**5-inch freestyle quadcopter for a flying school**

**Who and why**
- A school rents camera quadcopters to pupils learning aerobatics. They crash daily and must fly again the same afternoon.
- The pupil flies by a live forward view; an action camera records the lesson.

**Volume and price**
- 400 a year.
- Works cost at most €400, without action camera and battery.

**Performance**
- 16 N thrust per rotor at 30,000 rpm on 22.2 V, in bursts of a few seconds.
- Take-off mass at most 850 g, everything aboard.
- Pilot camera tilt 0 to 75°. Action camera tilt 20 to 50°, in settings no more than 10° apart that cannot slip in a crash.

**Size**
- Fits a case bay 340 mm wide, 300 mm long and 115 mm high, propellers on.

**Hard use**
- A 150 N push at any motor or at the nose leaves no lasting bend.
- A broken arm is changed in 15 minutes with hand tools, without soldering.
- Outdoors, with grit and dew.
- Loss of radio stops the rotors; one connector isolates the battery.

**Must fit the school's stock**
- 5-inch propellers: 5 mm bore, M5 nut.
- Motors on four M3 screws, 16 mm circle.
- Circuit boards on 30.5 mm squares of M3.
- Pilot camera 19 x 19 mm, M2 side holes.
- Action camera 62 x 44.6 x 25 mm, 117 g with its lens cover, which stays on.
- Six-cell 1,300 mAh battery, up to 75 x 38 x 40 mm and 220 g, XT60 plug, held at 9 g.
- Video antenna with SMA thread.

**Maker**
- A small shop that machines sheet and bar, prints plastics and builds circuit boards.
- It cannot cut carbon laminate, and its printers take no rubbery plastics.

**Design reasoning**

**What the loads are**

Four rotors at 16 N give 64 N. I budget 480 g without the battery, but the aluminium arms and cage bring my present sum nearer 534 g. With a 220 g pack that is 754 g, or 7.4 N, so thrust is over eight times weight.

The pack at 9 g presses with 0.22 x 9 x 9.81 = 19 N; I use 20 N. The action camera in its holder, about 150 g, gives 13 N. The crash case is 150 N at a motor or the nose. I also allow 30 N for a tug on the battery leads and 20 N for a knock on the antenna's tip.

**Where the rotors go**

The motors stand 136 mm apart lengthwise and 179 mm across, a 225 mm diagonal. A square of the same diagonal leaves 32 mm between the left and right discs; this wide layout leaves 52 mm for the pilot's view. Using the whole 340 mm width would put the motors 213 mm apart and lengthen an arm's lever from 69 to 83 mm. Its bend grows with the cube, by about 1.8 times, so I stop short.

Front and rear discs are then only 9 mm apart in plan. I set the rear rotors 12 mm higher, so that a bent arm does not at once bring two discs into one plane.

**A low deck with staggered arms**

The two boards lie one behind the other, 45.5 mm apart. Stacking them would raise the upper board, roof and camera by about 9 mm, and the case has only 7 mm to spare.

The deck is 13 mm clear inside: one 5 mm arm and two 4 mm spacers. Front arms lie on the bottom plate, rear arms under the top plates. This gives 8 mm of the stagger; the 4 mm rear brace under the rear motors gives the rest. The decks work as a pair: an arm's thrust moment, 16 x 69 = 1,104 N mm, becomes about 71 N in the plane of each plate, as their middles are 15.5 mm apart.

**Sheet, not moulds**

A moulded frame would be light, but a €12,000 mould, my assumption, adds €30 to each of the first year's 400 craft. Against a €400 cost that is too much, so the frame is flat pieces routed from sheet, with no tooling of their own. Carbon is ruled out by the shop. Decks, spacers, braces and angle bars work mostly in their own plane and are phenolic laminate. Arms and cage sides take crashes in bending and are 7075-T6, anodised black.

**Arms that bend little and change fast**

An arm is 10 x 5 mm. Its weakest section is at the outer frame screw, where 6.4 mm of width remains: 1,104 / (6.4 x 5² / 6) = 41 MPa at full thrust. At 150 N that becomes 390 MPa, against a yield of about 500 MPa. The tip bends 0.24 mm under thrust. Phenolic of the same section would bend some 2 mm. Steel of equal stiffness would be 3.5 mm thick and twice as heavy, adding about 63 g and leaving little of the 850 g limit.

The outer frame screw passes a closed hole and the inner one an open slot. To change an arm, cut the tape round its leads, take out the motor's four screws and the outer screw, slacken the inner one, and slide the arm out. The motor stays on its soldered leads. For a front arm the action camera's holder comes off first, as it stands over the inner screw and part of the outer one. The arm's point reaches 22.5 mm past the motor axis, ahead of the 13.6 mm bell radius. Braces tie each pair of motors together.

**Motors that come apart by hand**

At 16 N the ideal power through a 127 mm disc is about 370 W. With a propeller efficiency of 0.6, assumed, the torque is 370 / 0.6 / 3,142 = 0.2 N m. The wound stator, 22 mm across and 7 mm high, gives 6 N mm an ampere: 33 A for 0.2 N m. The peak has no margin, and the lasting torque is 0.09 N m at 15 A.

A finished bought motor saves work, but one bent shaft often scraps it. I buy the wound stator and machine base, bell cap, flux ring and shaft. Each motor runs in two 684 bearings. The shaft slides in them, held by an end screw, so the bell comes off by hand. An O-ring takes out the end play. Magnets sit inside the steel ring, and each presses on it with about 30 N at speed, so the glue does not have to hold them in. The cap is 6061, because its hub stays under hoop stress from the press fit, which can crack 7075 in the damp.

**Two cameras on one cage**

Two 2 mm cage sides stand 20 mm apart: the pilot camera's 19 mm and two 0.5 mm friction washers. Its lens meets a cross standoff at 0° and another at 75°. Tabs key the sides into both decks, and a 6061 block between them is screwed to the bottom plate.

The action camera could be clamped by friction at any angle, but a crash would turn it. Instead, its holder pivots on the cage and two flat bars fix the tilt. Pairs for 20, 25, 30, 37, 45 and 50° go with the frame; the fitted pair is 37°. At 50° the bars' lever is shortest, 27.7 mm, and 13 N acting 32 mm from the pivot puts about 7.5 N in each.

The holder's pivot stands 22 mm above the roof, and the battery sets this height. At 15 mm, a holder tilted to 50° would leave 72 mm for a 75 mm pack. The front strap passes under the pack's edges and over its top, where the holder leans back; at 2 mm thick, assumed, it takes another 4 mm of height. The pivot therefore needs 3 / tan 50° + 4 = 6.5 mm more, and gets 7 mm. At 15 mm the pilot camera would also stop at about 50° under a holder at 20°. Two heels under the holder meet a cross standoff at 20° and at 50°, and stop it there while the bars are changed.

A rubber sleeve would stretch over the camera, but the shop cannot print one. The holder is a rigid PETG cup with an open slot for the lens cover, a foam pad behind the camera and a springy catch over it.

**Boards, power and leads**

The speed controller has four bridges for 33 A each. Two 1.8 milliohm transistors in the current's path lose 33² x 0.0036 = 3.9 W, plus switching. It cannot hold this current in still air, and it lies between the decks, about 20 mm outside the discs. How long it stands a burst is to be worked out and tested. The whole craft draws about 133 A at full throttle. The bought XT60 plug takes 60 A lasting and 180 A for ten seconds, which suits bursts.

Motor leads run along the arms under tape. Two 12 AWG leads rise to the plug and are tied to an ear on the left aerial holder. An eight-wire harness with a slack loop joins the boards. The transmitter's coaxial lead runs to an SMA socket in the tail holder.

**Assembly and service**

Motors are built first, then the cage round the pilot camera. The bottom plate gets its press nuts, tail posts and boards. In a jig, arms and spacers are stacked on guide pins in the nuts, and the motor leads are soldered while the deck is open. The top plates follow, and screws replace the pins. The camera cup, plug and propellers come last.

The roof is split between the two screws of each rear arm. Four screws free the rear top plate over the flight controller, while the inner screws still hold the front one. A small cover underneath opens on the speed controller.

**Check against the brief**

- Thrust: 16 N a rotor needs the motor's full 0.2 N m; to be tested. If it falls short, the motor needs a larger stator.
- Mass: by estimate about 770 g of the 850 g allowed, with the pack and its two straps, at 8 g each, assumed. The fuse comes on top, so a finished craft must be weighed. Without pack and straps it is 54 g over my own budget.
- Case: met, 306 x 263 mm and 108 mm high at the worst tilt, in a bay of 340 x 300 x 115 mm.
- Pilot camera tilt: 0 to 75° is met at every tilt of the action camera. With this at 20°, the holder stays 21 mm from the pilot camera's pivot, and the lens swings only 17 mm out. At 75° the holder then hides all that lies more than about 7° above the lens's axis. This stays open: the school must say whether it flies these two settings together; if so, one camera must move.
- Action camera tilt: 20 to 50° in steps of 8° at most is met. The bars cannot slip, but how they and the printed holder stand a crash is to be tested.
- Battery: it is not certain that a 75 mm pack fits under its straps at every camera tilt. At 50°, the tightest, there is room for 72 + (7 - 4) x tan 50° = 75.6 mm, but only with the assumed 2 mm strap. The real one must be measured; if it is over 2.2 mm thick, the pivot must go higher. Its hold at 9 g rests on two 20 mm straps, which go loose with the frame like the spare bars, and is to be tested.
- 150 N push: the arm holds a vertical push by calculation, at 390 of about 500 MPa; a sideways push, the motor shaft, the deck's grip on the arm and the cage are to be calculated, then tested.
- Arm change in 15 minutes: no soldering; the time is to be tested. A new motor does need soldering.
- Grit and dew: to be tested. Bearings are only shielded, and the boards are open. The boards need a protective lacquer, not specified yet, and the bearings need seals if grit gets in.
- Loss of radio: the controller cuts the motors, to be tested. Pulling the plug isolates the pack; there is no fuse. A crash that shorts the leads could set the pack alight: protection against that is missed. Before release the plus lead needs a fuse close to the plug, tested to carry 133 A in bursts and to blow on a short. The model does not have this fuse yet. Its type and rating are still to be worked out, and so is its place, as only about 13 mm of lead lies between the cable tie and the plug.
- Stock parts: propeller (5 mm, M5), motor (M3 on 16 mm), board (M3 on 30.5 mm), pilot camera (19 mm with M2), action camera (62.4 mm pocket) and antenna (SMA) interfaces are met.
- Cost: not costed; a parts and labour sum against the €400 limit is due before release.

The rigid cup cushions the camera less than rubber would, and the propellers reach well past the arms' points, so they will break first. Drop tests must show whether the camera survives; if not, the cup must grow to take foam on its other sides too, as the pad behind the camera softens only blows from ahead.

design.py (build123d, millimetres) builds the pieces and their assembly, and ends with product, the parts list, where each made piece names the folder of its shop programs. Its other words: bodies: what moves as one, the first standing still; joins: how the copies of a body hold; joints: a tree, each at 0 in the pose drawn; after: joints that move first; holds_by: the pair that keeps a setting, or hand, or load; flexible: thin and springy; stops: copies that meet at the end of a range; cables: drawn only; order: each copy with the way it comes from, and how far; show: about six seconds of the product at work; comes_out: pulls right out; in_place: wound, tied or threaded where it sits; carries: the load of its use; yearly: how many are made in a year; spec: the ratings, loads, sizes and flows of such a product; drives: what moves each axis; tools: tool points with their payload; balances: it walks, flies, swims or balances; tolerances: datums, sizes and fits that matter, by piece. Part 1 of 2:

FILE: design.py
"""5-inch freestyle FPV quadcopter: low deck, staggered arms, four 2207 outrunners. x is forward, y is left."""

from math import acos, atan2, cos, degrees, dist, hypot, pi, radians, sin, tan

from build123d import *


# Holes
M3_CLEAR, M2_CLEAR, PRESS_NUT_HOLE, LEAD_IN = 3.2, 2.2, 4.2, 0.3
M3_HEAD, PRINT_PLAY = 5.5, 0.3
PRESS_NUT_D, PRESS_NUT_T, PRESS_NUT_KNURL = 5.56, 1.5, 0.08  # standard M3 broaching nut for laminate; its knurl cuts into the hole

# Decks
BOTTOM_T, TOP_T, ARM_T, SPACER_T, FRONT_BRACE_T, REAR_BRACE_T = 3, 2, 5, 4, 5, 4
BOTTOM_Z = 5.5
DECK_Z = BOTTOM_Z + BOTTOM_T
DECK_H = ARM_T + 2 * SPACER_T
TOP_Z = DECK_Z + DECK_H
ROOF_Z = TOP_Z + TOP_T
LOBE_R, TAIL_R, WINDOW_R = 4.8, 4, 1.5
TAIL_X, TAIL_Y = -72.3, 14
SEAM = 0.4  # between the two top plates
STRAP_SLOT, STRAP_Y = (21, 2.5), 16.5  # for a 20 mm battery strap; a second goes round the rear top plate's waist
COVER_T, COVER_SIDE, COVER_LAP, COVER_SCREW_Y, COVER_PLAY = 1.5, 18, 2, 15, 0.3  # lower cover

# Arms
MOTOR_X, MOTOR_Y = 68, 89.6
ARM_ANGLE, ARM_W = 55, 10
ARM_SCREWS = (69, 79)  # from the motor's axis: the closed hole, the open slot
ROOT_R, PAD_R, GUARD_REACH = 4.25, 5.5, 22.5
MOTOR_PCD, SHAFT_CLEAR = 16, 5.5  # standard motor foot: four M3 on a 16 mm circle
PAD_HOLE = MOTOR_PCD / 2 * cos(radians(45))
BRACE_X, BRACE_W, BRACE_PAD_R = 79.5, 5, 4.4
FRONT_ARM_Z, REAR_ARM_Z = DECK_Z, TOP_Z - ARM_T
WRAP_FROM, WRAP_TO, WRAP_T = 21.5, 63.5, 0.2

# Cage
CAGE_T, CAGE_Y, CAGE_REAR_X = 2, 10, 21
CAGE_OUT = CAGE_Y + CAGE_T
LOWER_TAB, UPPER_TAB, TAB_PLAY, TOP_NOSE_X = (27, 33), (CAGE_REAR_X, 25.5), 0.2, 28.7  # a tab in each deck, from x to x
LOWER_POST, UPPER_POST, SLEEVE_PIVOT = (30, 12.5), (30, 31), (23.8, 45.5)  # x, z of the cross members
BLOCK_X, BLOCK_W, BLOCK_H, BLOCK_SCREW_X, BLOCK_THREAD = 27.3, 10, 8, 34, 7  # the lowest cross member is a block, screwed down on the deck
PILOT_PIVOT, SPARE_PIVOTS_X, PILOT_STOP_REACH = (58, 24.5), (49.7, 53), 12
STANDOFF_D, STANDOFF_THREAD = 5, 8
BAR_T, BAR_W = 2, 6
PILOT_TILT, PILOT_RANGE = 35, (0, 75)
PILOT_SIDE, PILOT_DEPTH, PILOT_LENS_D, PILOT_LENS_L = 19, 8, 14, 15.5  # standard 19 mm camera

# Action camera and sleeve, measured from the sleeve's pivot with the lens along x
SLEEVE_TILT, SLEEVE_RANGE = 37, (20, 50)
SPARE_BAR_TILTS = (20, 25, 30, 45, 50)  # the other pairs of bars that go with the frame
SLEEVE_REAR, SLEEVE_FRONT, SLEEVE_BOTTOM, SLEEVE_TOP, SLEEVE_W = 6, 42.8, -3.6, 44.8, 66
SLEEVE_WALL, SLEEVE_PLAY, SLEEVE_BEVEL, SLEEVE_EDGE, LENS_RIM, SLOT_PLAY = 1.8, 0.2, 1.1, 0.5, 1.2, 0.4
ACTION_DEPTH, ACTION_W, ACTION_H, ACTION_R, ACTION_EDGE, ACTION_X = 25, 62, 44.6, 5, 1, 24
ACTION_REAR, ACTION_FRONT, ACTION_FLOOR = ACTION_X - ACTION_DEPTH / 2, ACTION_X + ACTION_DEPTH / 2, SLEEVE_BOTTOM + SLEEVE_WALL
ACTION_Z, ACTION_TOP = ACTION_FLOOR + ACTION_H / 2, ACTION_FLOOR + ACTION_H
POCKET_REAR, POCKET_W = ACTION_REAR - 2 * SLEEVE_PLAY, ACTION_W + 2 * SLEEVE_PLAY
THIN_REAR, BUMPER_Z, CROWN_X, CROWN_R = POCKET_REAR - 1.5, (24, 39.1), 21.5, 25  # the rear wall is thin below its latticed bumper
LENS_W, LENS_H, LENS_R, LENS_T, LENS_Y, LENS_Z = 34, 37.5, 10, 9.5, -13.3, 23.5
LENS_GRIP_X, LENS_GRIP_W, LENS_GRIP_DEPTH = 43.4, 1.2, 2
LENS_SKIRT_D, LENS_SKIRT_L, LENS_BARB = 24, 4, 0.3
SIDE_BUTTON, BUTTON_WINDOW, BUTTON_BEVEL, SHUTTER_Y = (24.6, 11.2), (10.4, 9, 1.8), 0.6, 15
PORT_WINDOW, THUMB_NOTCH_W, THUMB_NOTCH_Z = (15, 26, 4), 26, 33
LUG, LUG_R, LUG_W, LUG_FLARE, LUG_BORE = (33, -7), 4.5, 34.4, 4, STANDOFF_D - 0.1
LATTICE_PITCH, LATTICE_R, LATTICE_ROUND = 6.9, 2.4, 0.35
FRONT_LATTICE, BUMPER_LATTICE = (13, 41.3, (39.3, 40.6)), (4, 35.8, (8.2, 9))  # count, z of the top cell, x of the two columns
HEEL_L, HEEL_R, HEEL_ROOT_R = 17, 1.6, 3.5
# A foam pad presses the camera on the front wall with 20 N, and a leaf hooks over it
FOAM_SIZE, FOAM_T, FOAM_Z, FOAM_SQUEEZE = (28, 20), 3, 20, 0.3
FOAM_SEAT = ACTION_REAR - FOAM_T * (1 - FOAM_SQUEEZE)
LEAF_Y, LEAF_W, LEAF_T, LEAF_ROOT, LEAF_SLIT, HOOK_REACH, HOOK_RAMP, THUMB_TAB = 14, 17, 2, 10, 2, 1.8, 30, 6

# Aerial holders and tail antenna
HOLDER_H, HOLDER_STEP, SOCKET_H = 6, 4, 9.5
BUSH_D, BUSH_L = 4.5, 5  # metal bushes carry the arm screws' clamp past the plastic
AERIAL_FOOT, AERIAL_LEAN, AERIAL_D, AERIAL_L, AERIAL_SEAT = (23.4, 35), 10, 3, 59, 4.5
AERIAL_BORE, AERIAL_CAP = AERIAL_D + 0.1, (3.4, 1.2)
DUCT_MOUTH, DUCT_W, DUCT_H, AERIAL_HOLE, AERIAL_HOLE_D = (17.3, 23.4), 1.6, 2, (19.5, 19.3), 4  # the aerial's way to its tube
EAR_T, TIE_SPAN, TIE_W, TIE_T = 3.6, 8.4, 2.5, 1  # the battery leads are tied to an ear of the left holder, which takes their pull
ANTENNA_X, ANTENNA_Z, TAIL_BAR_T, TAIL_WALL, TAIL_CLIP_Z = -76.5, 13, 8, 5, 2.6
SMA_D, SMA_PITCH, SMA_L, SMA_FLATS, SMA_NUT_T, SMA_BODY_L, SMA_HOLE = 6.35, 0.706, 12, 8, 1.6, 4, 6.5  # standard SMA bulkhead socket with the long thread, 1/4-36
TAIL_HOLDER_H = DECK_H - 0.2

# Boards: the standard 30.5 mm square of M3
STACK, FC_X, BOARD_T = 30.5, -45.5, 1.6
POST_H, GROMMET_LIP, GROMMET_HOLE, GROMMET_D = 5, 1, 4, 6
BOARD_Z = DECK_Z + POST_H + GROMMET_LIP
ESC_SIZE, FC_SIZE, BOARD_R = (38, 44), (37, 37), 3
PHASE_PITCH, PHASE_Y = 4.6, 20
BATTERY_PADS, BATTERY_SLOT = ((-15.2, 2.5), (-15.2, 8.1)), (4.1, 2.8)  # minus, plus: each lead's bared end lies along a plated slot
BATTERY_TURNS, SOLDER_D, SOLDER_H = ((8, 2), (5.3, 6.1)), 3.2, 2
CAP_D, CAP_L, CAP_X, CAP_Y, CAP_PAD_X = 8, 16, -23, 12.3, -18.2
HARNESS_Y, FRONT_SOCKET_X, VTX_SOCKET_X, SOCKET_Z = -6, -48, -41, BOARD_Z - 1.6  # JST SH sockets under the boards
VTX_SIZE, VTX_X, RX_SIZE, RX_X, TAPE_T = (20, 18, 2.4), -50, (11, 18, 2.4), 21.5, 0.8
PLUG_AT, PLUG_LEAN = (6.5, 39, 40.5), 11

LEAD_D, BATTERY_LEAD_D, WIRE_D, COAX_D = 1.6, 4, 0.8, 1.1  # 20, 12 and 28 AWG

# Motor, measured up from its foot
FOOT_T, FOOT_LOBE_R, FOOT_GROOVE, WAIST_D = 3, 2.7, (1.1, 0.3), 12.6
BEARING_ID, BEARING_OD, BEARING_W, LAND_D = 4, 9, 4, 8  # 684
INNER_RING_OD, OUTER_RING_ID, BALL_D, BALL_PCD, BALL_PLAY = 5.6, 5.9, 1.2, 6.3, 0.02
BEARING_Z, BEARING_SEAT_D = (2.2, 10.2), BEARING_OD - 0.01  # N6
TUBE_TOP = BEARING_Z[1] + BEARING_W
STATOR_OD, STATOR_ID, STATOR_Z, STATOR_H, SLOTS = 22, 11, 6.7, 7, 12
TOOTH_W, YOKE_R, SHOE_R, SLOT_GAP, END_TURN = 1.7, 6.7, 10.3, 1.3, 1.1
POLES, AIR_GAP, MAGNET_W, MAGNET_GLUE, GLUE_LINE = 14, 0.25, 4.4, 0.05, 0.02
COMB_H, COMB_GAP = 1.5, MAGNET_W + 2 * MAGNET_GLUE  # the cap's teeth stand between the magnets, and space them
BELL_D, RING_WALL, RING_Z, RING_H, RING_EDGE = 27.2, 1.2, 5.7, 9, 0.2
RING_ID, RING_TOP = BELL_D - 2 * RING_WALL, RING_Z + RING_H
SPOKES, SPOKE_W, VENT_R, SPIGOT_ID = 6, 2, 2.2, 23.1
RIM_Z, CAP_UNDER_Z, SPOKE_END_Z, SEAT_Z, SEAT_D = 15.6, 15.8, 17.4, 20, 11.6
CAP_BORE, PRESS = 5.5, 0.02
JOURNAL_PLAY = 0.01  # a sliding fit in both bearings: the bell goes on and comes off by hand, and no pressing force passes the balls
JOURNAL_D = BEARING_ID - JOURNAL_PLAY  # h5, which leaves 0.002 to 0.015 in a standard 684's bore
O_RING_BORE, O_RING_CORD, O_RING_SQUEEZE = 4, 1, 0.2  # an O-ring under the shaft's flange preloads both bearings
SHAFT_END, FLANGE_D, FLANGE_Z, END_THREAD = BEARING_Z[0], 7, TUBE_TOP + O_RING_CORD * (1 - O_RING_SQUEEZE), 6
PROP_SEAT_D, THREAD_Z, SHAFT_TOP = 4.98, 26.2, 34  # standard 5 mm propeller shaft with M5
RELIEF_D, RELIEF_W = 3.9, 1.5
FRONT_MOTOR_Z, REAR_MOTOR_Z = FRONT_ARM_Z + ARM_T, TOP_Z + REAR_BRACE_T

# Propeller, 5 x 4 x 3
BLADES, HUB_D, HUB_H, PROP_BORE = 3, 11.5, 7, 5
BLADE_ROWS = (  # radius, chord, blade angle, thickness, height of mid chord, sweep; the root swells into the hub
    (3.5, 8, 12, 5.8, 3, 0),
    (7, 7.8, 25, 2.9, 3.1, 0),
    (11, 9.5, 30, 2.1, 3.3, 0.2),
    (16.5, 11.5, 30, 1.8, 3.7, 0.5),
    (23, 13, 28, 1.5, 3.9, 0.7),
    (32, 13.5, 24, 1.3, 3.8, 0.6),
    (42, 12.3, 20.5, 1.1, 3.3, 0.2),
    (52, 10, 17, 0.9, 2.7, -0.5),
    (59, 7.5, 15, 0.7, 2.3, -1.2),
    (63.3, 3.5, 14, 0.5, 2, -2),
)
CAMBER = 0.04

# Rotors: name, end (1 front), side (1 left), turn (1 anticlockwise), angles of a blade and of a vent
ROTORS = (
    ("front right", 1, -1, -1, 55, 31),
    ("front left", 1, 1, 1, 63, 0),
    ("rear right", -1, -1, 1, 22, 10),
    ("rear left", -1, 1, -1, 27, 50),
)
SIDES = (-1, 1)
ON_FLOOR = (Align.CENTER, Align.CENTER, Align.MIN)


def polar(r, angle, about=(0, 0)):
    return about[0] + r * cos(radians(angle)), about[1] + r * sin(radians(angle))


def on_arm(along, across=0, end=1, side=1):
    """x, y of a point that lies inboard of a motor along its arm; across counts away from the frame's middle."""
    x, y = polar(across, ARM_ANGLE - 90, polar(-along, ARM_ANGLE, (MOTOR_X, MOTOR_Y)))
    return end * x, side * y


def belt(*circles):
    """The face inside a belt laid anticlockwise round circles (x, y, r); it passes inside those with a negative r."""
    pairs = list(zip(circles, circles[1:] + circles[:1]))
    normals = [degrees(atan2(b[1] - a[1], b[0] - a[0]) - acos((a[2] - b[2]) / hypot(b[0] - a[0], b[1] - a[1]))) for a, b in pairs]
    edges = []
    for (a, b), before, after in zip(pairs, normals[-1:] + normals, normals):
        turn = (after - before) % 360 if a[2] > 0 else -((before - after) % 360)
        edges.append(Edge.make_three_point_arc(*(polar(a[2], before + turn * f, a) for f in (0, 0.5, 1))))
        edges.append(Edge.make_line(polar(a[2], after, a), polar(b[2], after, b)))
    return Face(Wire(edges))


def both_sides(*circles):
    """The circles of the right side, rear to front, and their mirror images back along the left."""
    return circles + tuple((x, -y, r) for x, y, r in reversed(circles) if y)


def window(*corners):
    return belt(*((x, y, WINDOW_R) for x, y in corners))


def lug_at(tilt):
    """x, z of the sleeve's front lug."""
    return polar(LUG[1], tilt + 90, polar(LUG[0], tilt, SLEEVE_PIVOT))


def square(pitch, x=0):
    return [(x + i * pitch / 2, j * pitch / 2) for i in SIDES for j in SIDES]


OUTER_SCREW, INNER_SCREW = (on_arm(along) for along in ARM_SCREWS)
ARM_HOLES = [on_arm(along, 0, end, side) for end in (1, -1) for side in SIDES for along in ARM_SCREWS]
STACK_HOLES = square(STACK) + square(STACK, FC_X)
TAIL_HOLES = [(TAIL_X, side * TAIL_Y) for side in SIDES]
COVER_HOLES = [(0, side * COVER_SCREW_Y) for side in SIDES]
PAD_HOLES = square(2 * PAD_HOLE)
PAD_ON_FRAME = [on_arm(along, across) for along, across in ((PAD_HOLE, PAD_HOLE), (-PAD_HOLE, PAD_HOLE), (-PAD_HOLE, -PAD_HOLE), (PAD_HOLE, -PAD_HOLE))]
NOSE_POST, BAR_FOOT = (  # the pilot camera's lens meets these two standoffs at the ends of its tilt
    polar((PILOT_LENS_D + STANDOFF_D) / 2, tilt + turn, polar(PILOT_STOP_REACH, tilt, PILOT_PIVOT)) for tilt, turn in zip(PILOT_RANGE, (-90, 90)))
CAGE_POSTS = (LOWER_POST, UPPER_POST, NOSE_POST)
BLOCK_HOLE = (BLOCK_SCREW_X, 0)
LUG_AT = lug_at(SLEEVE_TILT)
BAR_L = dist(LUG_AT, BAR_FOOT)
BAR_ANGLE = degrees(atan2(LUG_AT[1] - BAR_FOOT[1], LUG_AT[0] - BAR_FOOT[0]))

# The body's edge from the tail to the rear arm, and its waist
TAIL_EDGE = ((TAIL_X, -TAIL_Y, TAIL_R), (FC_X - STACK / 2, -STACK / 2, 5), (-42, -28.5, -8), (-OUTER_SCREW[0], -OUTER_SCREW[1], LOBE_R))
WAIST_EDGE = ((-8, -33, -12), (8, -33, -12))
FRONT_LOBE = (OUTER_SCREW[0], -OUTER_SCREW[1], LOBE_R)


# ---------------------------------------------------------------- frame
# Decks, spacers, braces and bars carry their loads in their own plane, and are phenolic laminate


def screw_holes(centres, top):
    """Clearance holes for M3 through the part in hand, with a lead-in in its top face."""
    with Locations([(x, y, top) for x, y in centres]):
        CounterSinkHole(M3_CLEAR / 2, M3_CLEAR / 2 + LEAD_IN, counter_sink_angle=90)


def cover_outline(grow=0):
    """The lower cover: a square with an ear for each screw."""
    corner, neck = COVER_SIDE / 2 + COVER_LAP - 2, COVER_SIDE / 2 + COVER_LAP + 2.1
    half = ((-corner, -corner, 2), (-6.2, -neck, -2), (0, -COVER_SCREW_Y, 4), (6.2, -neck, -2), (corner, -corner, 2))
    return belt(*((x, y, r + grow) for x, y, r in both_sides(*half)))


def tab_slots(tab):
    """For one tab of each cage side; the corners are relieved sideways, so that the ends bear flat."""
    length, width, relief = tab[1] - tab[0] + TAB_PLAY, CAGE_T + TAB_PLAY, 1.6
    with BuildSketch() as slots:
        with Locations([(sum(tab) / 2, side * (CAGE_Y + CAGE_T / 2)) for side in SIDES]):
            Rectangle(length, width)
            with GridLocations(length - relief, 0, 2, 1):
                SlotCenterToCenter(width, relief, rotation=90)
    return slots.sketch


def make_bottom_plate():
    with BuildPart() as plate:
        with BuildSketch():
            add(belt(*both_sides(*TAIL_EDGE, *WAIST_EDGE, FRONT_LOBE, (36, -22, -6), (33.5, -11.5, 4))))
            RectangleRounded(COVER_SIDE, COVER_SIDE, WINDOW_R, mode=Mode.SUBTRACT)
            with Locations((-35, 0)):  # lightening window
                RectangleRounded(11, 20, WINDOW_R, mode=Mode.SUBTRACT)
            add(tab_slots(LOWER_TAB), mode=Mode.SUBTRACT)
            with Locations(STACK_HOLES + TAIL_HOLES + [BLOCK_HOLE]):
                Circle(M3_CLEAR / 2, mode=Mode.SUBTRACT)
            with Locations(ARM_HOLES + COVER_HOLES):
                Circle(PRESS_NUT_HOLE / 2, mode=Mode.SUBTRACT)
        extrude(amount=BOTTOM_T)
        extrude(cover_outline(COVER_PLAY), amount=COVER_T, dir=(0, 0, 1), mode=Mode.SUBTRACT)
    return plate.part


def make_lower_cover():
    with BuildPart() as cover:
        with BuildSketch():
            add(cover_outline())
            with Locations(COVER_HOLES):
                Circle(M3_CLEAR / 2, mode=Mode.SUBTRACT)
        extrude(amount=COVER_T)
    return cover.part


def top_outline():
    """Both top plates as one; the front lobes are widened to carry the aerial holders."""
    front = ((-8, -33, -12), (3, -33, -12), (AERIAL_FOOT[0] - 1, -AERIAL_FOOT[1], 3.6), FRONT_LOBE, (TOP_NOSE_X + 6, -18, -6))
    return belt(*both_sides(*TAIL_EDGE, *front))


def top_seam(grow):
    """All that lies behind the seam, which passes between the two screws of each rear arm and round the inner one."""
    half_pitch = (ARM_SCREWS[1] - ARM_SCREWS[0]) / 2
    ahead = on_arm(ARM_SCREWS[0] + half_pitch + grow - 1, -12, -1, -1)
    return belt(*both_sides((-90, -50, 1), (*ahead, 1), (-INNER_SCREW[0], -INNER_SCREW[1], grow - half_pitch)))


def make_front_top_plate():
    with BuildPart() as plate:
        with BuildSketch():
            add(top_outline())
            add(top_seam(SEAM / 2), mode=Mode.SUBTRACT)
            with Locations([(0, side * STRAP_Y) for side in SIDES]):
                SlotOverall(*STRAP_SLOT, mode=Mode.SUBTRACT)
            for end in SIDES:
                add(window(*[(end * 5, 0), (end * 16.5, -8), (end * 16.5, 8)][::end]), mode=Mode.SUBTRACT)
                add(window((0, end * 4.5), (end * 8, end * 10.5), (-end * 8, end * 10.5)), mode=Mode.SUBTRACT)
            add(tab_slots(UPPER_TAB), mode=Mode.SUBTRACT)
            with Locations([(AERIAL_HOLE[0], side * AERIAL_HOLE[1]) for side in SIDES]):
                Circle(AERIAL_HOLE_D / 2, mode=Mode.SUBTRACT)
            with Locations(ARM_HOLES[:4]):  # plain, so that the holders' bushes bear with their whole face
                Circle(M3_CLEAR / 2, mode=Mode.SUBTRACT)
        extrude(amount=TOP_T)
        screw_holes(ARM_HOLES[5::2], TOP_T)
    return plate.part


def make_rear_top_plate():
    middle = -53
    with BuildPart() as plate:
        with BuildSketch():
            add(top_outline())
            add(top_seam(-SEAM / 2), mode=Mode.INTERSECT)
            for end in SIDES:
                add(window(*[(middle + end * 5, 0), (middle + end * 15, -8), (middle + end * 15, 8)][::end]), mode=Mode.SUBTRACT)
                add(window((middle, end * 5), (middle + end * 10, end * 13.5), (middle - end * 10, end * 13.5)), mode=Mode.SUBTRACT)
        extrude(amount=TOP_T)
        screw_holes(ARM_HOLES[4::2] + TAIL_HOLES, TOP_T)
    return plate.part


def make_arm():
    hole, slot = (-along for along in ARM_SCREWS)
    with BuildPart() as arm:
        with BuildSketch():
            add(belt(*both_sides(
                (slot, 0, ROOT_R), (hole + 4, -1, ARM_W / 2 - 1), (-15.6, -ARM_W / 2 - 5, -5),
                (-PAD_HOLE, -PAD_HOLE, PAD_R), (0, -18, -8), (PAD_HOLE, -PAD_HOLE, PAD_R), (GUARD_REACH - 2, -1.6, 2))))
            add(window((13.3, -2.6), (18.3, 0), (13.3, 2.6)), mode=Mode.SUBTRACT)
            Circle(SHAFT_CLEAR / 2, mode=Mode.SUBTRACT)
            with Locations(PAD_HOLES):
                Circle(M3_CLEAR / 2, mode=Mode.SUBTRACT)
            with Locations((slot - ROOT_R, 0)):  # open, so that the arm slides off a slackened screw
                SlotCenterToCenter(2 * ROOT_R, M3_CLEAR, mode=Mode.SUBTRACT)
        extrude(amount=ARM_T)
        screw_holes([(hole, 0)], ARM_T)
    return arm.part


def make_arm_spacer():
    pitch = ARM_SCREWS[1] - ARM_SCREWS[0]
    with BuildPart() as spacer:
        with BuildSketch():
            SlotCenterToCenter(pitch, 2 * ROOT_R)
        extrude(amount=SPACER_T)
        screw_holes([(end * pitch / 2, 0) for end in SIDES], SPACER_T)
    return spacer.part


def make_rear_brace():
    """Drawn with its bar toward +x; a lobed pad lies under each rear motor."""
    lobes = [(x, -y, BRACE_PAD_R) for x, y in PAD_ON_FRAME]
    waists = [(*polar(14.2, -ARM_ANGLE + turn, (MOTOR_X, -MOTOR_Y)), -5) for turn in (180, 270, 0)]
    inner, outer = BRACE_X - BRACE_W / 2, BRACE_X + BRACE_W / 2
    end = ((inner - 12, -63, -12), lobes[0], waists[0], lobes[3], waists[1], lobes[2], waists[2], lobes[1], (outer - 10, -76, 10))
    with BuildPart() as brace:
        with BuildSketch():
            add(belt(*both_sides(*end)))
            with Locations([(x, side * y) for side in SIDES for x, y in PAD_ON_FRAME]):
                Circle(M3_CLEAR / 2, mode=Mode.SUBTRACT)
            with Locations([(MOTOR_X, side * MOTOR_Y) for side in SIDES]):
                Circle(SHAFT_CLEAR / 2, mode=Mode.SUBTRACT)
        extrude(amount=REAR_BRACE_T)
    return brace.part


def make_front_brace():
    """Hangs under each front arm on the two forward motor screws."""
    lobes = [(x, -y, BRACE_PAD_R) for x, y in PAD_ON_FRAME[:2]]
    inner, outer = BRACE_X - BRACE_W / 2, BRACE_X + BRACE_W / 2
    with BuildPart() as brace:
        with BuildSketch():
            add(belt(*both_sides((inner - 12, -63, -12), *lobes, (outer - 10, -76, 10))))
            with Locations([(x, side * y) for side in SIDES for x, y in PAD_ON_FRAME[:2]]):
                Circle(M3_CLEAR / 2, mode=Mode.SUBTRACT)
        extrude(amount=FRONT_BRACE_T)
    return brace.part


def make_cage_side():
    """Drawn flat: x is the frame's x, y the frame's z."""
    relief = 1.1
    notch_top, notch_end, ledge = ROOF_Z + TOP_T + 0.4, TOP_NOSE_X + relief, TOP_Z - 2 * TAB_PLAY
    with BuildPart() as side:
        with BuildSketch():
            add(belt(
                (CAGE_REAR_X + 0.5, DECK_Z + 0.5, 0.5), (NOSE_POST[0] - 4, DECK_Z + 3, 3), (*NOSE_POST, 4), (65, 31, 4), (*BAR_FOOT, 3.4),
                (42, 40.5, -5), (SLEEVE_PIVOT[0] + 7.1, 38.5, -3), (*SLEEVE_PIVOT, 4), (CAGE_REAR_X - 8, 28, -8)))
            add(belt((39.3, 13, 2), (60, 13, 2), (60, 16.7, 2), (48, 21.7, -3), (42, 21, 2), (39.3, 21, 2)), mode=Mode.SUBTRACT)
            with Locations((sum(LOWER_TAB) / 2, DECK_Z)):
                RectangleRounded(LOWER_TAB[1] - LOWER_TAB[0], 2 * (BOTTOM_T - 0.1), 0.4)
            with Locations((LOWER_TAB[0] - relief, DECK_Z), (LOWER_TAB[1] + relief, DECK_Z), (UPPER_TAB[1] + relief, ledge)):
                Circle(relief, mode=Mode.SUBTRACT)
            with BuildLine():  # the top plate passes in over the upper tab and drops in front of it
                jaw = FilletPolyline((CAGE_REAR_X, notch_top), (notch_end, notch_top), (notch_end, ledge), (UPPER_TAB[1], ledge), radius=relief)
                Polyline(jaw @ 1, (UPPER_TAB[1], ROOF_Z - 0.1), (CAGE_REAR_X, ROOF_Z - 0.1), jaw @ 0)
            make_face(mode=Mode.SUBTRACT)
            with Locations([*CAGE_POSTS, SLEEVE_PIVOT, BAR_FOOT]):
                Circle(M3_CLEAR / 2, mode=Mode.SUBTRACT)
            with Locations(PILOT_PIVOT, *((x, PILOT_PIVOT[1]) for x in SPARE_PIVOTS_X)):
                Circle(M2_CLEAR / 2, mode=Mode.SUBTRACT)
        extrude(amount=CAGE_T)
    return side.part


def make_angle_bar(tilt=SLEEVE_TILT):
    """Its length sets the action camera's tilt."""
    length = dist(lug_at(tilt), BAR_FOOT)
    with BuildPart() as bar:
        with BuildSketch():
            SlotCenterToCenter(length, BAR_W)
            with GridLocations(length, 0, 2, 1):
                Circle(M3_CLEAR / 2, mode=Mode.SUBTRACT)
        extrude(amount=BAR_T)
    return bar.part


def make_cage_block():
    """Stands on the deck between the cage sides."""
    axis = Plane.XZ.shift_origin((LOWER_POST[0], 0, LOWER_POST[1] - DECK_Z))
    with BuildPart() as block:
        with Locations((BLOCK_X + BLOCK_W / 2, 0)):
            Box(BLOCK_W, 2 * CAGE_Y, BLOCK_H, align=ON_FLOOR)
        with Locations(axis):
            Hole(2.5 / 2)
        with Locations([axis.offset(side * CAGE_Y) for side in SIDES]):
            Cylinder(3 / 2, 2 * BLOCK_THREAD, mode=Mode.SUBTRACT)
        with Locations(BLOCK_HOLE):
            Hole(3 / 2)
    return block.part


# ---------------------------------------------------------------- printed holders


def sleeve_lugs():
    """Both lugs, joined along the belly and up the back. They flare out into the floor and the rear wall."""
    post, far, sunk = (UPPER_POST[0] - SLEEVE_PIVOT[0], UPPER_POST[1] - SLEEVE_PIVOT[1]), SLEEVE_W / 2, 0.2
    with BuildPart() as lugs:
        with BuildSketch(Plane.XZ):
            add(belt(
                (0, 0, LUG_R), *((x, SLEEVE_BOTTOM - 9.9, -10) for x in (8, 20)), (*LUG, LUG_R), (LUG[0] + 6.6, LUG[1] - 0.1, -2),
                (SLEEVE_FRONT - 2, SLEEVE_BOTTOM + 2, 1), *((x, BUMPER_Z[1] - 1, 1) for x in (POCKET_REAR, SLEEVE_REAR + 1)), (SLEEVE_REAR - 10, 14.5, -10)))
        extrude(amount=LUG_W / 2 + LUG_FLARE, both=True)
        for plane, reach, centres in ((Plane.YZ, SLEEVE_FRONT, [(side * (LUG_W / 2 + far), SLEEVE_BOTTOM + sunk - far) for side in SIDES]),
                                      (Plane.XY, BUMPER_Z[0], [(THIN_REAR + sunk - far, side * (LUG_W / 2 + far)) for side in SIDES])):
            with BuildSketch(plane):
                with Locations(centres):
                    RectangleRounded(2 * far, 2 * far, LUG_FLARE)
            extrude(amount=reach, both=True, mode=Mode.SUBTRACT)
        for x, inner, outer in ((0, CAGE_Y, CAGE_OUT), (LUG[0], CAGE_Y, CAGE_OUT + BAR_T)):
            with Locations([(x, side * (inner + outer) / 2, -LUG_R) for side in SIDES]):
                Box(LUG[0], outer - inner + 2 * SLOT_PLAY, 5.6 * LUG_R, mode=Mode.SUBTRACT)
        with BuildSketch(Plane.XZ):  # two heels meet the upper standoff: from ahead at the flattest tilt, from behind at the steepest
            lean = acos((HEEL_ROOT_R + STANDOFF_D / 2) / hypot(*post)) - acos((HEEL_ROOT_R - HEEL_R) / HEEL_L)
            for side, tilt in zip(SIDES, SLEEVE_RANGE):
                add(belt((0, 0, HEEL_ROOT_R), (*polar(HEEL_L, degrees(atan2(post[1], post[0]) + side * lean) - tilt), HEEL_R)))
        extrude(amount=CAGE_Y - 2, both=True)
    return lugs.part


def sleeve_leaf():
    """The catch, seen from the side: a leaf with a rounded root, a square hook under a ramp, and a tab for the thumb."""
    inner, hook_z = ACTION_FRONT + SLEEVE_PLAY, ACTION_TOP + SLEEVE_PLAY
    outer, nose, reach = inner + LEAF_T, hook_z + 0.6, HOOK_REACH + SLEEVE_PLAY
    with BuildSketch() as leaf:
        with BuildLine():
            root = RadiusArc((outer + LEAF_T, LEAF_ROOT), (outer, LEAF_ROOT + LEAF_T), LEAF_T)
            Polyline(root @ 1, (outer, hook_z + THUMB_TAB), (inner, hook_z + THUMB_TAB), (inner, nose + reach / tan(radians(HOOK_RAMP))),
                     (inner - reach, nose), (inner - reach, hook_z), (inner, hook_z), (inner, LEAF_ROOT), root @ 0)
        make_face()
    return leaf.sketch


def sleeve_lattice(count, top, columns):
    """Open triangles, which point fore and aft in turn."""
    cell = belt(*((*polar(LATTICE_R - 2 * LATTICE_ROUND, 120 * k), LATTICE_ROUND) for k in range(3)))
    with BuildSketch(Plane.XZ) as cells:
        for k in range(count):
            with Locations((columns[k % 2], top - k * LATTICE_PITCH / 2)):
                add(cell, rotation=180 * k)
    return cells.sketch


def make_camera_sleeve():
    """A cup, which takes the camera from above with its lens cover on."""
    near, front, mouth = Plane.XZ.offset(SLEEVE_W / 2), Plane.YZ.offset(ACTION_FRONT), 2 * SLEEVE_TOP
    slot_w, slot_r, slot_foot = LENS_W + 2 * SLOT_PLAY, LENS_R + SLOT_PLAY, LENS_Z - LENS_H / 2 - SLOT_PLAY
    recess_w, upward = LEAF_Y + LEAF_W / 2 + LEAF_SLIT - LENS_Y, (Align.CENTER, Align.MIN)
    lugs, leaf, front_cells, bumper_cells = sleeve_lugs(), sleeve_leaf(), sleeve_lattice(*FRONT_LATTICE), sleeve_lattice(*BUMPER_LATTICE)
    with BuildPart() as sleeve:
        with BuildSketch(near):
            add(belt(
                (THIN_REAR + 1, SLEEVE_BOTTOM + 1, 1), (SLEEVE_FRONT - 2, SLEEVE_BOTTOM + 2, 2), (SLEEVE_FRONT - 1, SLEEVE_TOP - 1, 1),
                (CROWN_X, SLEEVE_TOP - CROWN_R, CROWN_R), (SLEEVE_REAR + 1, BUMPER_Z[1], 1), (SLEEVE_REAR + 3, BUMPER_Z[0], 3), (THIN_REAR - 4, BUMPER_Z[0] - 8, -4)))
        extrude(amount=-SLEEVE_W)
        chamfer([edge for k in (0, -1) for edge in sleeve.faces().sort_by(Axis.Y)[k].edges()], SLEEVE_EDGE)
        extrude(bumper_cells, amount=SLEEVE_W / 2, both=True, mode=Mode.SUBTRACT)
        add(lugs)
        extrude(front_cells, amount=SLEEVE_W / 2, both=True, mode=Mode.SUBTRACT)
        with BuildSketch(front):  # the wall is solid round the foot of the lens slot, and under the leaf
            with Locations((LENS_Y - slot_w / 2 - LENS_RIM, slot_foot - LENS_RIM)):
                Rectangle(slot_w / 2 + LENS_RIM + recess_w, slot_r + LENS_RIM, align=Align.MIN)
        extrude(amount=SLEEVE_FRONT - ACTION_FRONT)
        with BuildSketch(Plane.YZ):  # bevelled lower edges keep about 10 mm from the propellers at the flattest tilt
            with Locations([(side * SLEEVE_W / 2, SLEEVE_BOTTOM) for side in SIDES]):
                RegularPolygon(SLEEVE_BEVEL, 4)
        extrude(amount=SLEEVE_FRONT, mode=Mode.SUBTRACT)
        with BuildSketch(front):  # the pocket
            with Locations((0, ACTION_FLOOR)):
                RectangleRounded(POCKET_W, mouth, ACTION_R, align=upward)
        extrude(amount=POCKET_REAR - ACTION_FRONT, mode=Mode.SUBTRACT)
        with BuildSketch(front):  # a slot for the lens, and room for the leaf
            with Locations((LENS_Y, slot_foot)):
                RectangleRounded(slot_w, mouth, slot_r, align=upward)
            with Locations((LENS_Y, LEAF_ROOT)):
                Rectangle(recess_w, mouth, align=Align.MIN)
        extrude(amount=SLEEVE_FRONT, mode=Mode.SUBTRACT)
        with BuildSketch(Plane.XZ.offset(-LEAF_Y)):
            add(leaf)
        extrude(amount=LEAF_W / 2, both=True)
        with BuildSketch(Plane.YZ.offset(POCKET_REAR)):  # the foam pad's seat
            with Locations((0, FOAM_Z)):
                Rectangle(*(side + 2 * PRINT_PLAY for side in FOAM_SIZE))
        extrude(amount=FOAM_SEAT - POCKET_REAR, mode=Mode.SUBTRACT)
        with BuildSketch(Plane.YZ.offset(POCKET_REAR)):  # the camera is lifted out between this notch and its lens cover
            with Locations((0, THUMB_NOTCH_Z)):
                RectangleRounded(THUMB_NOTCH_W, mouth, ACTION_R, align=upward)
        extrude(amount=-POCKET_REAR, mode=Mode.SUBTRACT)
        with BuildSketch(near):
            with Locations(SIDE_BUTTON):
                RectangleRounded(*BUTTON_WINDOW)
        extrude(amount=-SLEEVE_WALL, mode=Mode.SUBTRACT)
        rim = max(sleeve.faces().sort_by(Axis.Y)[0].inner_wires(), key=lambda wire: wire.length)
        chamfer(rim.edges(), BUTTON_BEVEL)
        with BuildSketch(near.offset(-SLEEVE_W)):  # a window for the camera's port
            with Locations((ACTION_X, ACTION_Z)):
                RectangleRounded(*PORT_WINDOW)
        extrude(amount=SLEEVE_WALL, mode=Mode.SUBTRACT)
        with BuildSketch(Plane.XZ):  # knurled standoffs are pressed in, and the screws clamp these
            with Locations((0, 0), LUG):
                Circle(LUG_BORE / 2)
        extrude(amount=CAGE_OUT, both=True, mode=Mode.SUBTRACT)
        for side in SIDES:  # the ears guard the screw heads
            with BuildSketch(Plane.XZ.offset(side * CAGE_OUT)):
                with Locations((0, 0), LUG):
                    Circle((M3_HEAD + PRINT_PLAY) / 2)
            extrude(amount=side * LUG_W / 2, mode=Mode.SUBTRACT)
    return sleeve.part


def aerial_plane(side):
    return Plane((AERIAL_FOOT[0], side * AERIAL_FOOT[1], 0), z_dir=(-sin(radians(AERIAL_LEAN)), 0, cos(radians(AERIAL_LEAN))))


def below_plug(z):
    """x, y midway between the two battery leads, where they rise to the plug."""
    return PLUG_AT[0] + (PLUG_AT[2] - z) * tan(radians(PLUG_LEAN)), PLUG_AT[1]


def aerial_holder(lead_ear):
    """As on the left side."""
    socket = (AERIAL_FOOT[0] - 1, AERIAL_FOOT[1], 3.4)
    with BuildPart() as holder:
        with BuildSketch():
            add(belt((*INNER_SCREW, 4), (*OUTER_SCREW, 4.4), socket))
        extrude(amount=HOLDER_H)
        with BuildSketch():
            add(belt((17.5, 25.5, 3), (*INNER_SCREW, 3.5), (socket[0], socket[1] - 1, 3)))
        extrude(amount=HOLDER_STEP)
        if lead_ear:
            x, y = below_plug(ROOF_Z + HOLDER_H / 2)
            with BuildSketch(Plane.XZ.offset(BATTERY_LEAD_D / 2 - y)):
                with Locations((x - TIE_SPAN / 2 - TIE_T, 0)):
                    Rectangle(socket[0] - x + TIE_SPAN / 2 + TIE_T, HOLDER_H, align=Align.MIN)
                with Locations((x, HOLDER_H / 2)):
                    with GridLocations(TIE_SPAN + TIE_T + PRINT_PLAY, 0, 2, 1):
                        Rectangle(TIE_T + PRINT_PLAY, TIE_W + PRINT_PLAY, mode=Mode.SUBTRACT)
            extrude(amount=EAR_T)
        with Locations(aerial_plane(1).offset(1)):
            Cylinder(AERIAL_D / 2 + 1.1, SOCKET_H - 1, align=ON_FLOOR)
        with Locations([(x, y, HOLDER_H) for x, y in (INNER_SCREW, OUTER_SCREW)]):
            CounterBoreHole((BUSH_D + PRINT_PLAY) / 2, (M3_HEAD + PRINT_PLAY) / 2, HOLDER_H - BUSH_L)
        duct = degrees(atan2(DUCT_MOUTH[1] - AERIAL_FOOT[1], DUCT_MOUTH[0] - AERIAL_FOOT[0]))
        for length, height in ((15, DUCT_H), (2.6, AERIAL_SEAT)):
            with BuildSketch():
                with Locations(polar(length / 2, duct, AERIAL_FOOT)):
                    SlotCenterToCenter(length, DUCT_W, rotation=duct)
            extrude(amount=height, mode=Mode.SUBTRACT)
        with Locations(DUCT_MOUTH):
            Cylinder(AERIAL_HOLE_D / 2, DUCT_H, align=ON_FLOOR, mode=Mode.SUBTRACT)
        with Locations(aerial_plane(1)):
            Hole(1)
        with Locations(aerial_plane(1).offset(AERIAL_SEAT)):
            Cylinder(AERIAL_BORE / 2, SOCKET_H, align=ON_FLOOR, mode=Mode.SUBTRACT)
    return holder.part


def make_left_aerial_holder():
    return aerial_holder(lead_ear=True)


def make_right_aerial_holder():
    with BuildPart() as holder:
        add(mirror(aerial_holder(lead_ear=False), Plane.XZ, mode=Mode.PRIVATE))
    return holder.part


def make_tail_holder():
    """Slides down the tail standoffs, is shut in by the decks, and carries the video antenna's socket"""
    rear, axis_z = ANTENNA_X - TAIL_X, ANTENNA_Z - DECK_Z
    with BuildPart() as holder:
        with BuildSketch(Plane.XY.offset(TAIL_CLIP_Z)):
            with GridLocations(0, 2 * TAIL_Y, 1, 2):
                Circle(-rear)
            with Locations((rear + TAIL_BAR_T / 2, 0)):
                Rectangle(TAIL_BAR_T, 2 * TAIL_Y)
        extrude(amount=TAIL_HOLDER_H - TAIL_CLIP_Z)
        with Locations((rear + TAIL_BAR_T / 2, 0)):
            Box(TAIL_BAR_T, TAIL_Y, TAIL_CLIP_Z, align=ON_FLOOR)
        with Locations((rear + TAIL_WALL + TAIL_BAR_T / 2, 0)):  # a pocket keeps the socket's flange from turning
            Box(TAIL_BAR_T, SMA_FLATS / cos(radians(30)) + PRINT_PLAY, axis_z + SMA_FLATS / 2 + PRINT_PLAY, align=ON_FLOOR, mode=Mode.SUBTRACT)
        with GridLocations(0, 2 * TAIL_Y, 1, 2):
            Hole((STANDOFF_D + PRINT_PLAY) / 2)
        with Locations(Plane((0, 0, axis_z), z_dir=(1, 0, 0))):
            Hole(SMA_HOLE / 2)
    return holder.part


# ---------------------------------------------------------------- motor


def turned(*profile):
    """A half section of (radius, z) points, ready to be revolved about z."""
    return Face(Wire.make_polygon([(r, 0, z) for r, z in profile]))


def foot_outline(grow=0):
    """Four lobes, and a tongue toward -x on which the leads lie."""
    half = ((-10.3, -1.6, 1.5), (-PAD_HOLE, -PAD_HOLE, FOOT_LOBE_R), (0, -11.2, -4.2), (PAD_HOLE, -PAD_HOLE, FOOT_LOBE_R), (11.2, 0, -4.2))
    return belt(*((x, y, r + grow) for x, y, r in both_sides(*half)))


def make_motor_base():
    land, lead = (BEARING_Z[0] + BEARING_W, BEARING_Z[1]), LEAD_IN
    bore, tube = BEARING_SEAT_D / 2, STATOR_ID / 2 - GLUE_LINE
    with BuildPart() as base:
        extrude(foot_outline(), amount=FOOT_T, dir=(0, 0, 1))
        with BuildSketch(Plane.XY.offset((FOOT_T - FOOT_GROOVE[0]) / 2)):
            Circle(BELL_D / 2)
            add(foot_outline(-FOOT_GROOVE[1]), mode=Mode.SUBTRACT)
        extrude(amount=FOOT_GROOVE[0], mode=Mode.SUBTRACT)
        revolve(turned((0, FOOT_T), (WAIST_D / 2, FOOT_T), (WAIST_D / 2, STATOR_Z), (tube, STATOR_Z), (tube, TUBE_TOP - lead), (tube - lead, TUBE_TOP), (0, TUBE_TOP)), Axis.Z)
        revolve(turned(
            (0, 0), (bore + lead, 0), (bore, lead), (bore, land[0]), (LAND_D / 2, land[0]), (LAND_D / 2, land[1]), (bore, land[1]),
            (bore, TUBE_TOP - lead), (bore + lead, TUBE_TOP), (0, TUBE_TOP)), Axis.Z, mode=Mode.SUBTRACT)
        with Locations(PAD_HOLES):
            Hole(3 / 2)
    return base.part


def vent_outline():
    """The wedge between two spokes, open at the rim, about +x."""
    centre = (SPOKE_W / 2 + VENT_R) / sin(pi / SPOKES)
    return belt((centre, 0, VENT_R), *((*polar(BELL_D / 2, side * 180 / SPOKES, (centre, 0)), VENT_R) for side in SIDES))


def make_bell_cap():
    bore, spigot, magnet_top, lead = CAP_BORE / 2, RING_ID / 2 - GLUE_LINE, STATOR_Z + STATOR_H, LEAD_IN
    low = magnet_top - COMB_H
    with BuildPart() as cap:
        revolve(turned(
            (bore + lead, CAP_UNDER_Z), (SPIGOT_ID / 2, CAP_UNDER_Z), (SPIGOT_ID / 2, low),
            (spigot - lead, low), (spigot, low + lead), (spigot, RING_TOP), (BELL_D / 2, RING_TOP), (BELL_D / 2, SPOKE_END_Z), (SEAT_D / 2, SEAT_Z),
            (bore, SEAT_Z), (bore, CAP_UNDER_Z + lead)), Axis.Z)
        with BuildSketch(Plane.XY.offset(RIM_Z)):
            with PolarLocations(0, SPOKES):
                add(vent_outline())
        extrude(amount=SEAT_Z, mode=Mode.SUBTRACT)
        with BuildSketch(Plane.XY.offset(magnet_top)):  # a gap in the comb for each magnet
            with PolarLocations(SPIGOT_ID / 2, POLES):
                Rectangle(RING_ID - SPIGOT_ID + 0.2, COMB_GAP)
        extrude(amount=-COMB_H, mode=Mode.SUBTRACT)
    return cap.part


def make_flux_ring():
    with BuildPart() as ring:
        with BuildSketch(Plane.XY.offset(RING_Z)):
            Circle(BELL_D / 2)
            Circle(RING_ID / 2, mode=Mode.SUBTRACT)
        extrude(amount=RING_H)
        chamfer(ring.faces().sort_by(Axis.Z)[0].edges(), RING_EDGE)
    return ring.part


def make_motor_shaft():
    seat, lead = (CAP_BORE + PRESS) / 2, LEAD_IN
    with BuildPart() as shaft:
        revolve(turned(
            (0, SHAFT_END), (JOURNAL_D / 2 - 0.2, SHAFT_END), (JOURNAL_D / 2, SHAFT_END + lead), (JOURNAL_D / 2, FLANGE_Z),
            (FLANGE_D / 2, FLANGE_Z), (FLANGE_D / 2, CAP_UNDER_Z), (seat, CAP_UNDER_Z), (seat, SEAT_Z - 0.8),
            (PROP_SEAT_D / 2, SEAT_Z - 0.2), (PROP_SEAT_D / 2, THREAD_Z - RELIEF_W), (RELIEF_D / 2, THREAD_Z - RELIEF_W), (RELIEF_D / 2, THREAD_Z),
            (5 / 2, THREAD_Z), (5 / 2, SHAFT_TOP - 0.6), (5 / 2 - 0.6, SHAFT_TOP), (0, SHAFT_TOP)), Axis.Z)
        drilled = SHAFT_END + END_THREAD + 1.5  # M2.5 for the end screw
        revolve(turned(
            (0, SHAFT_END), (2.5 / 2, SHAFT_END), (2.5 / 2, SHAFT_END + END_THREAD), (2.05 / 2, SHAFT_END + END_THREAD), (2.05 / 2, drilled),
            (0, drilled + 2.05 / 2 * tan(radians(20)))), Axis.Z, mode=Mode.SUBTRACT)
    return shaft.part


def make_stator_core():
    with BuildPart() as core:
        with BuildSketch(Plane.XY.offset(STATOR_Z)):
            Circle(STATOR_OD / 2)
            Circle(SHOE_R, mode=Mode.SUBTRACT)
            with PolarLocations(SHOE_R, SLOTS, 180 / SLOTS):
                Rectangle(3, SLOT_GAP, mode=Mode.SUBTRACT)
            with PolarLocations((YOKE_R + SHOE_R) / 2, SLOTS):
                Rectangle(SHOE_R - YOKE_R + 0.6, TOOTH_W)
            Circle(YOKE_R)
            Circle(STATOR_ID / 2, mode=Mode.SUBTRACT)
        extrude(amount=STATOR_H)
    return core.part


def make_stator_winding():
    """A coil on each tooth, and the ring of jumpers below them from which the three leads leave; the turns are one solid"""
    inner, outer = YOKE_R + 0.1, SHOE_R - 0.3
    with BuildPart() as coil:
        with BuildSketch(Plane.YZ.offset(inner)):
            with Locations((0, STATOR_Z + STATOR_H / 2)):
                SlotOverall(STATOR_H + 2 * END_TURN, 3.4, rotation=90)
                Rectangle(TOOTH_W, STATOR_H, mode=Mode.SUBTRACT)
        extrude(amount=outer - inner)
    with BuildPart() as winding:
        with BuildSketch(Plane.XY.offset(STATOR_Z - END_TURN + 0.1)):
            Circle(YOKE_R + 1)
            Circle(WAIST_D / 2 + 0.1, mode=Mode.SUBTRACT)
        extrude(amount=END_TURN - 0.2)
        with PolarLocations(0, SLOTS):
            add(coil.part)
    return winding.part


def make_magnet():
    """An arc with parallel sides, about +x."""
    with BuildPart() as magnet:
        with BuildSketch(Plane.XY.offset(STATOR_Z)):
            Circle(RING_ID / 2 - MAGNET_GLUE)
            Circle(STATOR_OD / 2 + AIR_GAP, mode=Mode.SUBTRACT)
            Rectangle(RING_ID, MAGNET_W, align=(Align.MIN, Align.CENTER), mode=Mode.INTERSECT)
        extrude(amount=STATOR_H)
    return magnet.part


def make_balancing_putty():
    """Inside the ring's lower edge."""
    inner, outer, low = STATOR_OD / 2 + 0.6, RING_ID / 2, RING_Z + RING_EDGE
    with BuildPart() as putty:
        revolve(turned((inner, STATOR_Z), (outer, low), (outer, STATOR_Z)), Axis.Z, 360 / POLES)
    return putty.part


def make_o_ring():
    with BuildPart() as ring:
        Torus((O_RING_BORE + O_RING_CORD) / 2, O_RING_CORD / 2)
    return ring.part


def make_bearing_inner_ring():
    with BuildPart() as ring:
        add(make_ring(BEARING_ID, INNER_RING_OD, BEARING_W))
        with Locations((0, 0, BEARING_W / 2)):
            Torus(BALL_PCD / 2, (BALL_D + BALL_PLAY) / 2, mode=Mode.SUBTRACT)
    return ring.part


def make_bearing_outer_ring():
    """With its shields and its row of balls, which runs in the inner ring's groove; they are one solid"""
    with BuildPart() as ring:
        add(make_ring(OUTER_RING_ID, BEARING_OD, BEARING_W))
        with Locations((0, 0, BEARING_W / 2)):
            Torus(BALL_PCD / 2, BALL_D / 2)
    return ring.part

def make_ring(inside, outside, height):
    with BuildPart() as ring:
        Cylinder(outside / 2, height, align=ON_FLOOR)
        Hole(inside / 2)
    return ring.part


# ---------------------------------------------------------------- propellers

CHORD_STATIONS = (0, 0.35, 0.75, 1, 1)  # control points of an aerofoil, from its trailing edge
THICKNESS_SHARES = (0, 0.25, 0.75, 0.45, 0)
CAMBER_SHARES = (0, 1.4, 1.5, 0, 0)
TRAILING_EDGE = 0.2


def blade_section(row):
    """The blade lies along +x and leads toward +y."""
    radius, chord, angle, thickness, height, sweep = row
    face, back = [], []
    for s, thick, bow in zip(CHORD_STATIONS, THICKNESS_SHARES, CAMBER_SHARES):
        on_chord, half = polar((s - 0.5) * chord, angle, (sweep, height)), thick * thickness + (1 - s) * TRAILING_EDGE / 2
        for points, side in zip((face, back), SIDES):
            points.append(Vector(radius, *polar(CAMBER * chord * bow + side * half, angle + 90, on_chord)))
    return Wire([Edge.make_bezier(*face), Edge.make_bezier(*back[::-1]), Edge.make_line(back[0], face[0])])


def make_ccw_propeller():
    blade = Solid.make_loft([blade_section(row) for row in BLADE_ROWS])
    with BuildPart() as propeller:
        Cylinder(HUB_D / 2, HUB_H, align=ON_FLOOR)
        with PolarLocations(0, BLADES):
            add(blade)
        Hole(PROP_BORE / 2)
    return propeller.part


def make_cw_propeller():
    with BuildPart() as propeller:
        add(mirror(make_ccw_propeller(), Plane.XZ, mode=Mode.PRIVATE))
    return propeller.part


# ---------------------------------------------------------------- boards


def make_board(size, lead_slots=()):
    with BuildPart() as board:
        with BuildSketch():
            RectangleRounded(*size, BOARD_R)
            with Locations(square(STACK)):
                Circle(GROMMET_HOLE / 2, mode=Mode.SUBTRACT)
            for centre in lead_slots:
                with Locations(centre):
                    SlotOverall(*BATTERY_SLOT, mode=Mode.SUBTRACT)
        extrude(amount=BOARD_T)
    return board.part


def make_speed_controller():
    return make_board(ESC_SIZE, BATTERY_PADS)


def make_flight_controller():
    return make_board(FC_SIZE)


# ---------------------------------------------------------------- bought parts


def hexagon(flats, top, depth):
    with BuildSketch(Plane.XY.offset(top - depth)) as section:
        RegularPolygon(flats / 2, 6, major_radius=False)
    return section.sketch


def make_cap_screw(d, length):
    """ISO 4762"""
    head, flats = {2: (3.8, 1.5), 3: (M3_HEAD, 2.5)}[d]
    with BuildPart() as screw:
        revolve(turned((0, -length), (0.38 * d, -length), (d / 2, 0.12 * d - length), (d / 2, 0), (head / 2, 0), (head / 2, 0.9 * d), (head / 2 - 0.08 * d, d), (0, d)), Axis.Z)
        extrude(hexagon(flats, d, 0.55 * d), amount=d, mode=Mode.SUBTRACT)
    return screw.part


def make_button_screw(d, length):
    """ISO 7380"""
    head, height, flats = {2.5: (4.7, 1.4, 1.5), 3: (5.7, 1.65, 2)}[d]
    with BuildPart() as screw:
        with BuildSketch(Plane.XZ):
            with BuildLine():
                Polyline((0.2 * head, height), (0, height), (0, -length), (0.38 * d, -length), (d / 2, 0.12 * d - length), (d / 2, 0), (head / 2, 0), (head / 2, 0.15 * height))
                RadiusArc((head / 2, 0.15 * height), (0.2 * head, height), -0.6 * head)
            make_face()
        revolve(axis=Axis.Z)
        extrude(hexagon(flats, height, 0.6 * height), amount=d, mode=Mode.SUBTRACT)
    return screw.part


def make_hex_nut(d, flats, height):
    with BuildPart() as nut:
        extrude(hexagon(flats, height, height), amount=height)
        Hole(d / 2)
    return nut.part


def make_press_nut():
    shank, body = (PRESS_NUT_HOLE + PRESS_NUT_KNURL) / 2, PRESS_NUT_D / 2
    with BuildPart() as nut:
        revolve(turned((1.5, -PRESS_NUT_T), (shank, -PRESS_NUT_T), (shank, 0), (body, 0), (body, PRESS_NUT_T), (1.5, PRESS_NUT_T)), Axis.Z)
    return nut.part


def make_standoff(length):
    with BuildPart() as standoff:
        Cylinder(STANDOFF_D / 2, length, align=ON_FLOOR)
        chamfer(standoff.edges().filter_by(GeomType.CIRCLE), LEAD_IN)
        Hole(2.5 / 2)
        for z in (0, length):
            with Locations((0, 0, z)):
                Cylinder(3 / 2, 2 * STANDOFF_THREAD, mode=Mode.SUBTRACT)
    return standoff.part


def make_prop_nut():
    with BuildPart() as nut:
        extrude(hexagon(8, 4.1, 3.5), amount=3.5)
        revolve(turned((0, 0), (4.7, 0), (4.7, 0.4), (3.8, 0.9), (3.8, 5.7), (0, 5.7)), Axis.Z)
        fillet(nut.faces().sort_by(Axis.Z)[-1].edges(), 1)
        Hole(5 / 2)
    return nut.part


def make_grommet():
    low, high, neck, lip = -GROMMET_LIP, BOARD_T + GROMMET_LIP, GROMMET_HOLE / 2, GROMMET_D / 2
    with BuildPart() as grommet:
        revolve(turned((1.5, low), (lip, low), (lip, 0), (neck, 0), (neck, BOARD_T), (lip, BOARD_T), (lip, high), (1.5, high)), Axis.Z)
    return grommet.part


def make_pilot_camera():
    with BuildPart() as camera:
        with BuildSketch(Plane.XZ):
            RectangleRounded(PILOT_DEPTH, PILOT_SIDE, 1.5)
        extrude(amount=PILOT_SIDE / 2, both=True)
        with Locations(Plane.YZ):
            Cylinder(6, PILOT_LENS_L - 5, align=ON_FLOOR)
        with Locations(Plane.YZ.offset(PILOT_LENS_L - 5)):
            Cylinder(PILOT_LENS_D / 2, 5, align=ON_FLOOR)
        with Locations(Plane.YZ.offset(PILOT_LENS_L - 0.8)):
            Cone(4, 5.8, 0.8, align=ON_FLOOR, mode=Mode.SUBTRACT)
        with Locations((-PILOT_DEPTH / 2, 0, 3)):  # socket for its lead
            Box(4, 7, 3)
        with Locations([Plane.XZ.offset(side * PILOT_SIDE / 2) for side in SIDES]):
            Cylinder(2 / 2, 2 * 4, mode=Mode.SUBTRACT)
    return camera.part


def lens_skirt(inside):
    """The lens cover's barbed skirt, which stands into the camera; from that radius outward."""
    r, end = LENS_SKIRT_D / 2, -LENS_SKIRT_L
    section = turned((inside, 0), (r, 0), (r, end + 1.2), (r + LENS_BARB, end + 0.9), (r, end), (inside, end))
    return Solid.revolve(section, 360, Axis.Z).moved(Plane.YZ.offset(ACTION_FRONT).location * Pos(LENS_Y, LENS_Z))


def make_action_camera():
    side, top = Plane.XZ.offset(ACTION_W / 2).shift_origin((SIDE_BUTTON[0], -ACTION_W / 2, SIDE_BUTTON[1])), Plane((ACTION_X, SHUTTER_Y, ACTION_TOP))
    with BuildPart() as camera:
        with BuildSketch(Plane.YZ.offset(ACTION_REAR)):
            with Locations((0, ACTION_Z)):
                RectangleRounded(ACTION_W, ACTION_H, ACTION_R)
        extrude(amount=ACTION_DEPTH)
        fillet([edge for face in camera.faces().filter_by(Axis.X) for edge in face.edges()], ACTION_EDGE)
        add(lens_skirt(LENS_SKIRT_D / 2 - 1.5), mode=Mode.SUBTRACT)
        for plane, size in ((side, (9.6, 8.2, 1.7)), (top, (10, 13, 3))):  # a seam round the side button and the shutter button
            with BuildSketch(plane):
                RectangleRounded(*size)
                offset(amount=-0.4, mode=Mode.SUBTRACT)
            extrude(amount=-0.5, mode=Mode.SUBTRACT)
    return camera.part


def make_lens_cover():
    back = Plane.YZ.offset(ACTION_FRONT)
    with BuildPart() as cover:
        with BuildSketch(back):
            with Locations((LENS_Y, LENS_Z)):
                RectangleRounded(LENS_W, LENS_H, LENS_R)
        extrude(amount=LENS_T)
        fillet(cover.faces().sort_by(Axis.X)[-1].edges(), 0.8)
        with BuildSketch(back.offset(LENS_T)):
            with Locations((LENS_Y, LENS_Z)):
                RectangleRounded(LENS_W - 5, LENS_H - 5, LENS_R - 2.5)
        extrude(amount=-0.8, mode=Mode.SUBTRACT)
        with Locations([(LENS_GRIP_X, LENS_Y + side * LENS_W / 2, LENS_Z) for side in SIDES]):  # a groove for the nails along each side
            Box(LENS_GRIP_W, 2 * LENS_GRIP_DEPTH, LENS_H, mode=Mode.SUBTRACT)
        add(lens_skirt(LENS_SKIRT_D / 2 - 0.8))
    return cover.part


def make_foam_pad():
    """At its free thickness"""
    with BuildPart() as pad:
        with Locations((FOAM_SEAT + FOAM_T / 2, 0, FOAM_Z)):
            Box(FOAM_T, *FOAM_SIZE)
    return pad.part


def make_module(size):
    """A small shielded radio board on its pad of foam tape."""
    length, width, height = size
    with BuildPart() as module:
        Box(length - 2, width - 2, TAPE_T, align=ON_FLOOR)
        with Locations((0, 0, TAPE_T)):
            Box(length, width, 0.8, align=ON_FLOOR)
            Box(length - 4, width - 6, height, align=ON_FLOOR)
    return module.part


def make_antenna_socket():
    """The face of its flange is the origin, and its thread points along z."""
    with BuildPart() as socket:
        extrude(hexagon(SMA_FLATS, 0, 2), amount=2)
        revolve(turned((0, -SMA_BODY_L), (1.6, -SMA_BODY_L), (1.6, 0), (SMA_D / 2, 0), (SMA_D / 2, SMA_L), (0, SMA_L)), Axis.Z)
    return socket.part


def make_video_antenna():
    """The mouth of its thread is the origin, and it points along z."""
    with BuildPart() as antenna:
        revolve(turned((0, 6), (SMA_D / 2, 6), (SMA_D / 2, 0), (4.5, 0), (4.5, 7), (8, 12), (8, 24), (0, 24)), Axis.Z)
        fillet(antenna.edges().filter_by(GeomType.CIRCLE).filter_by(lambda e: e.radius > 7), 3)
    return antenna.part
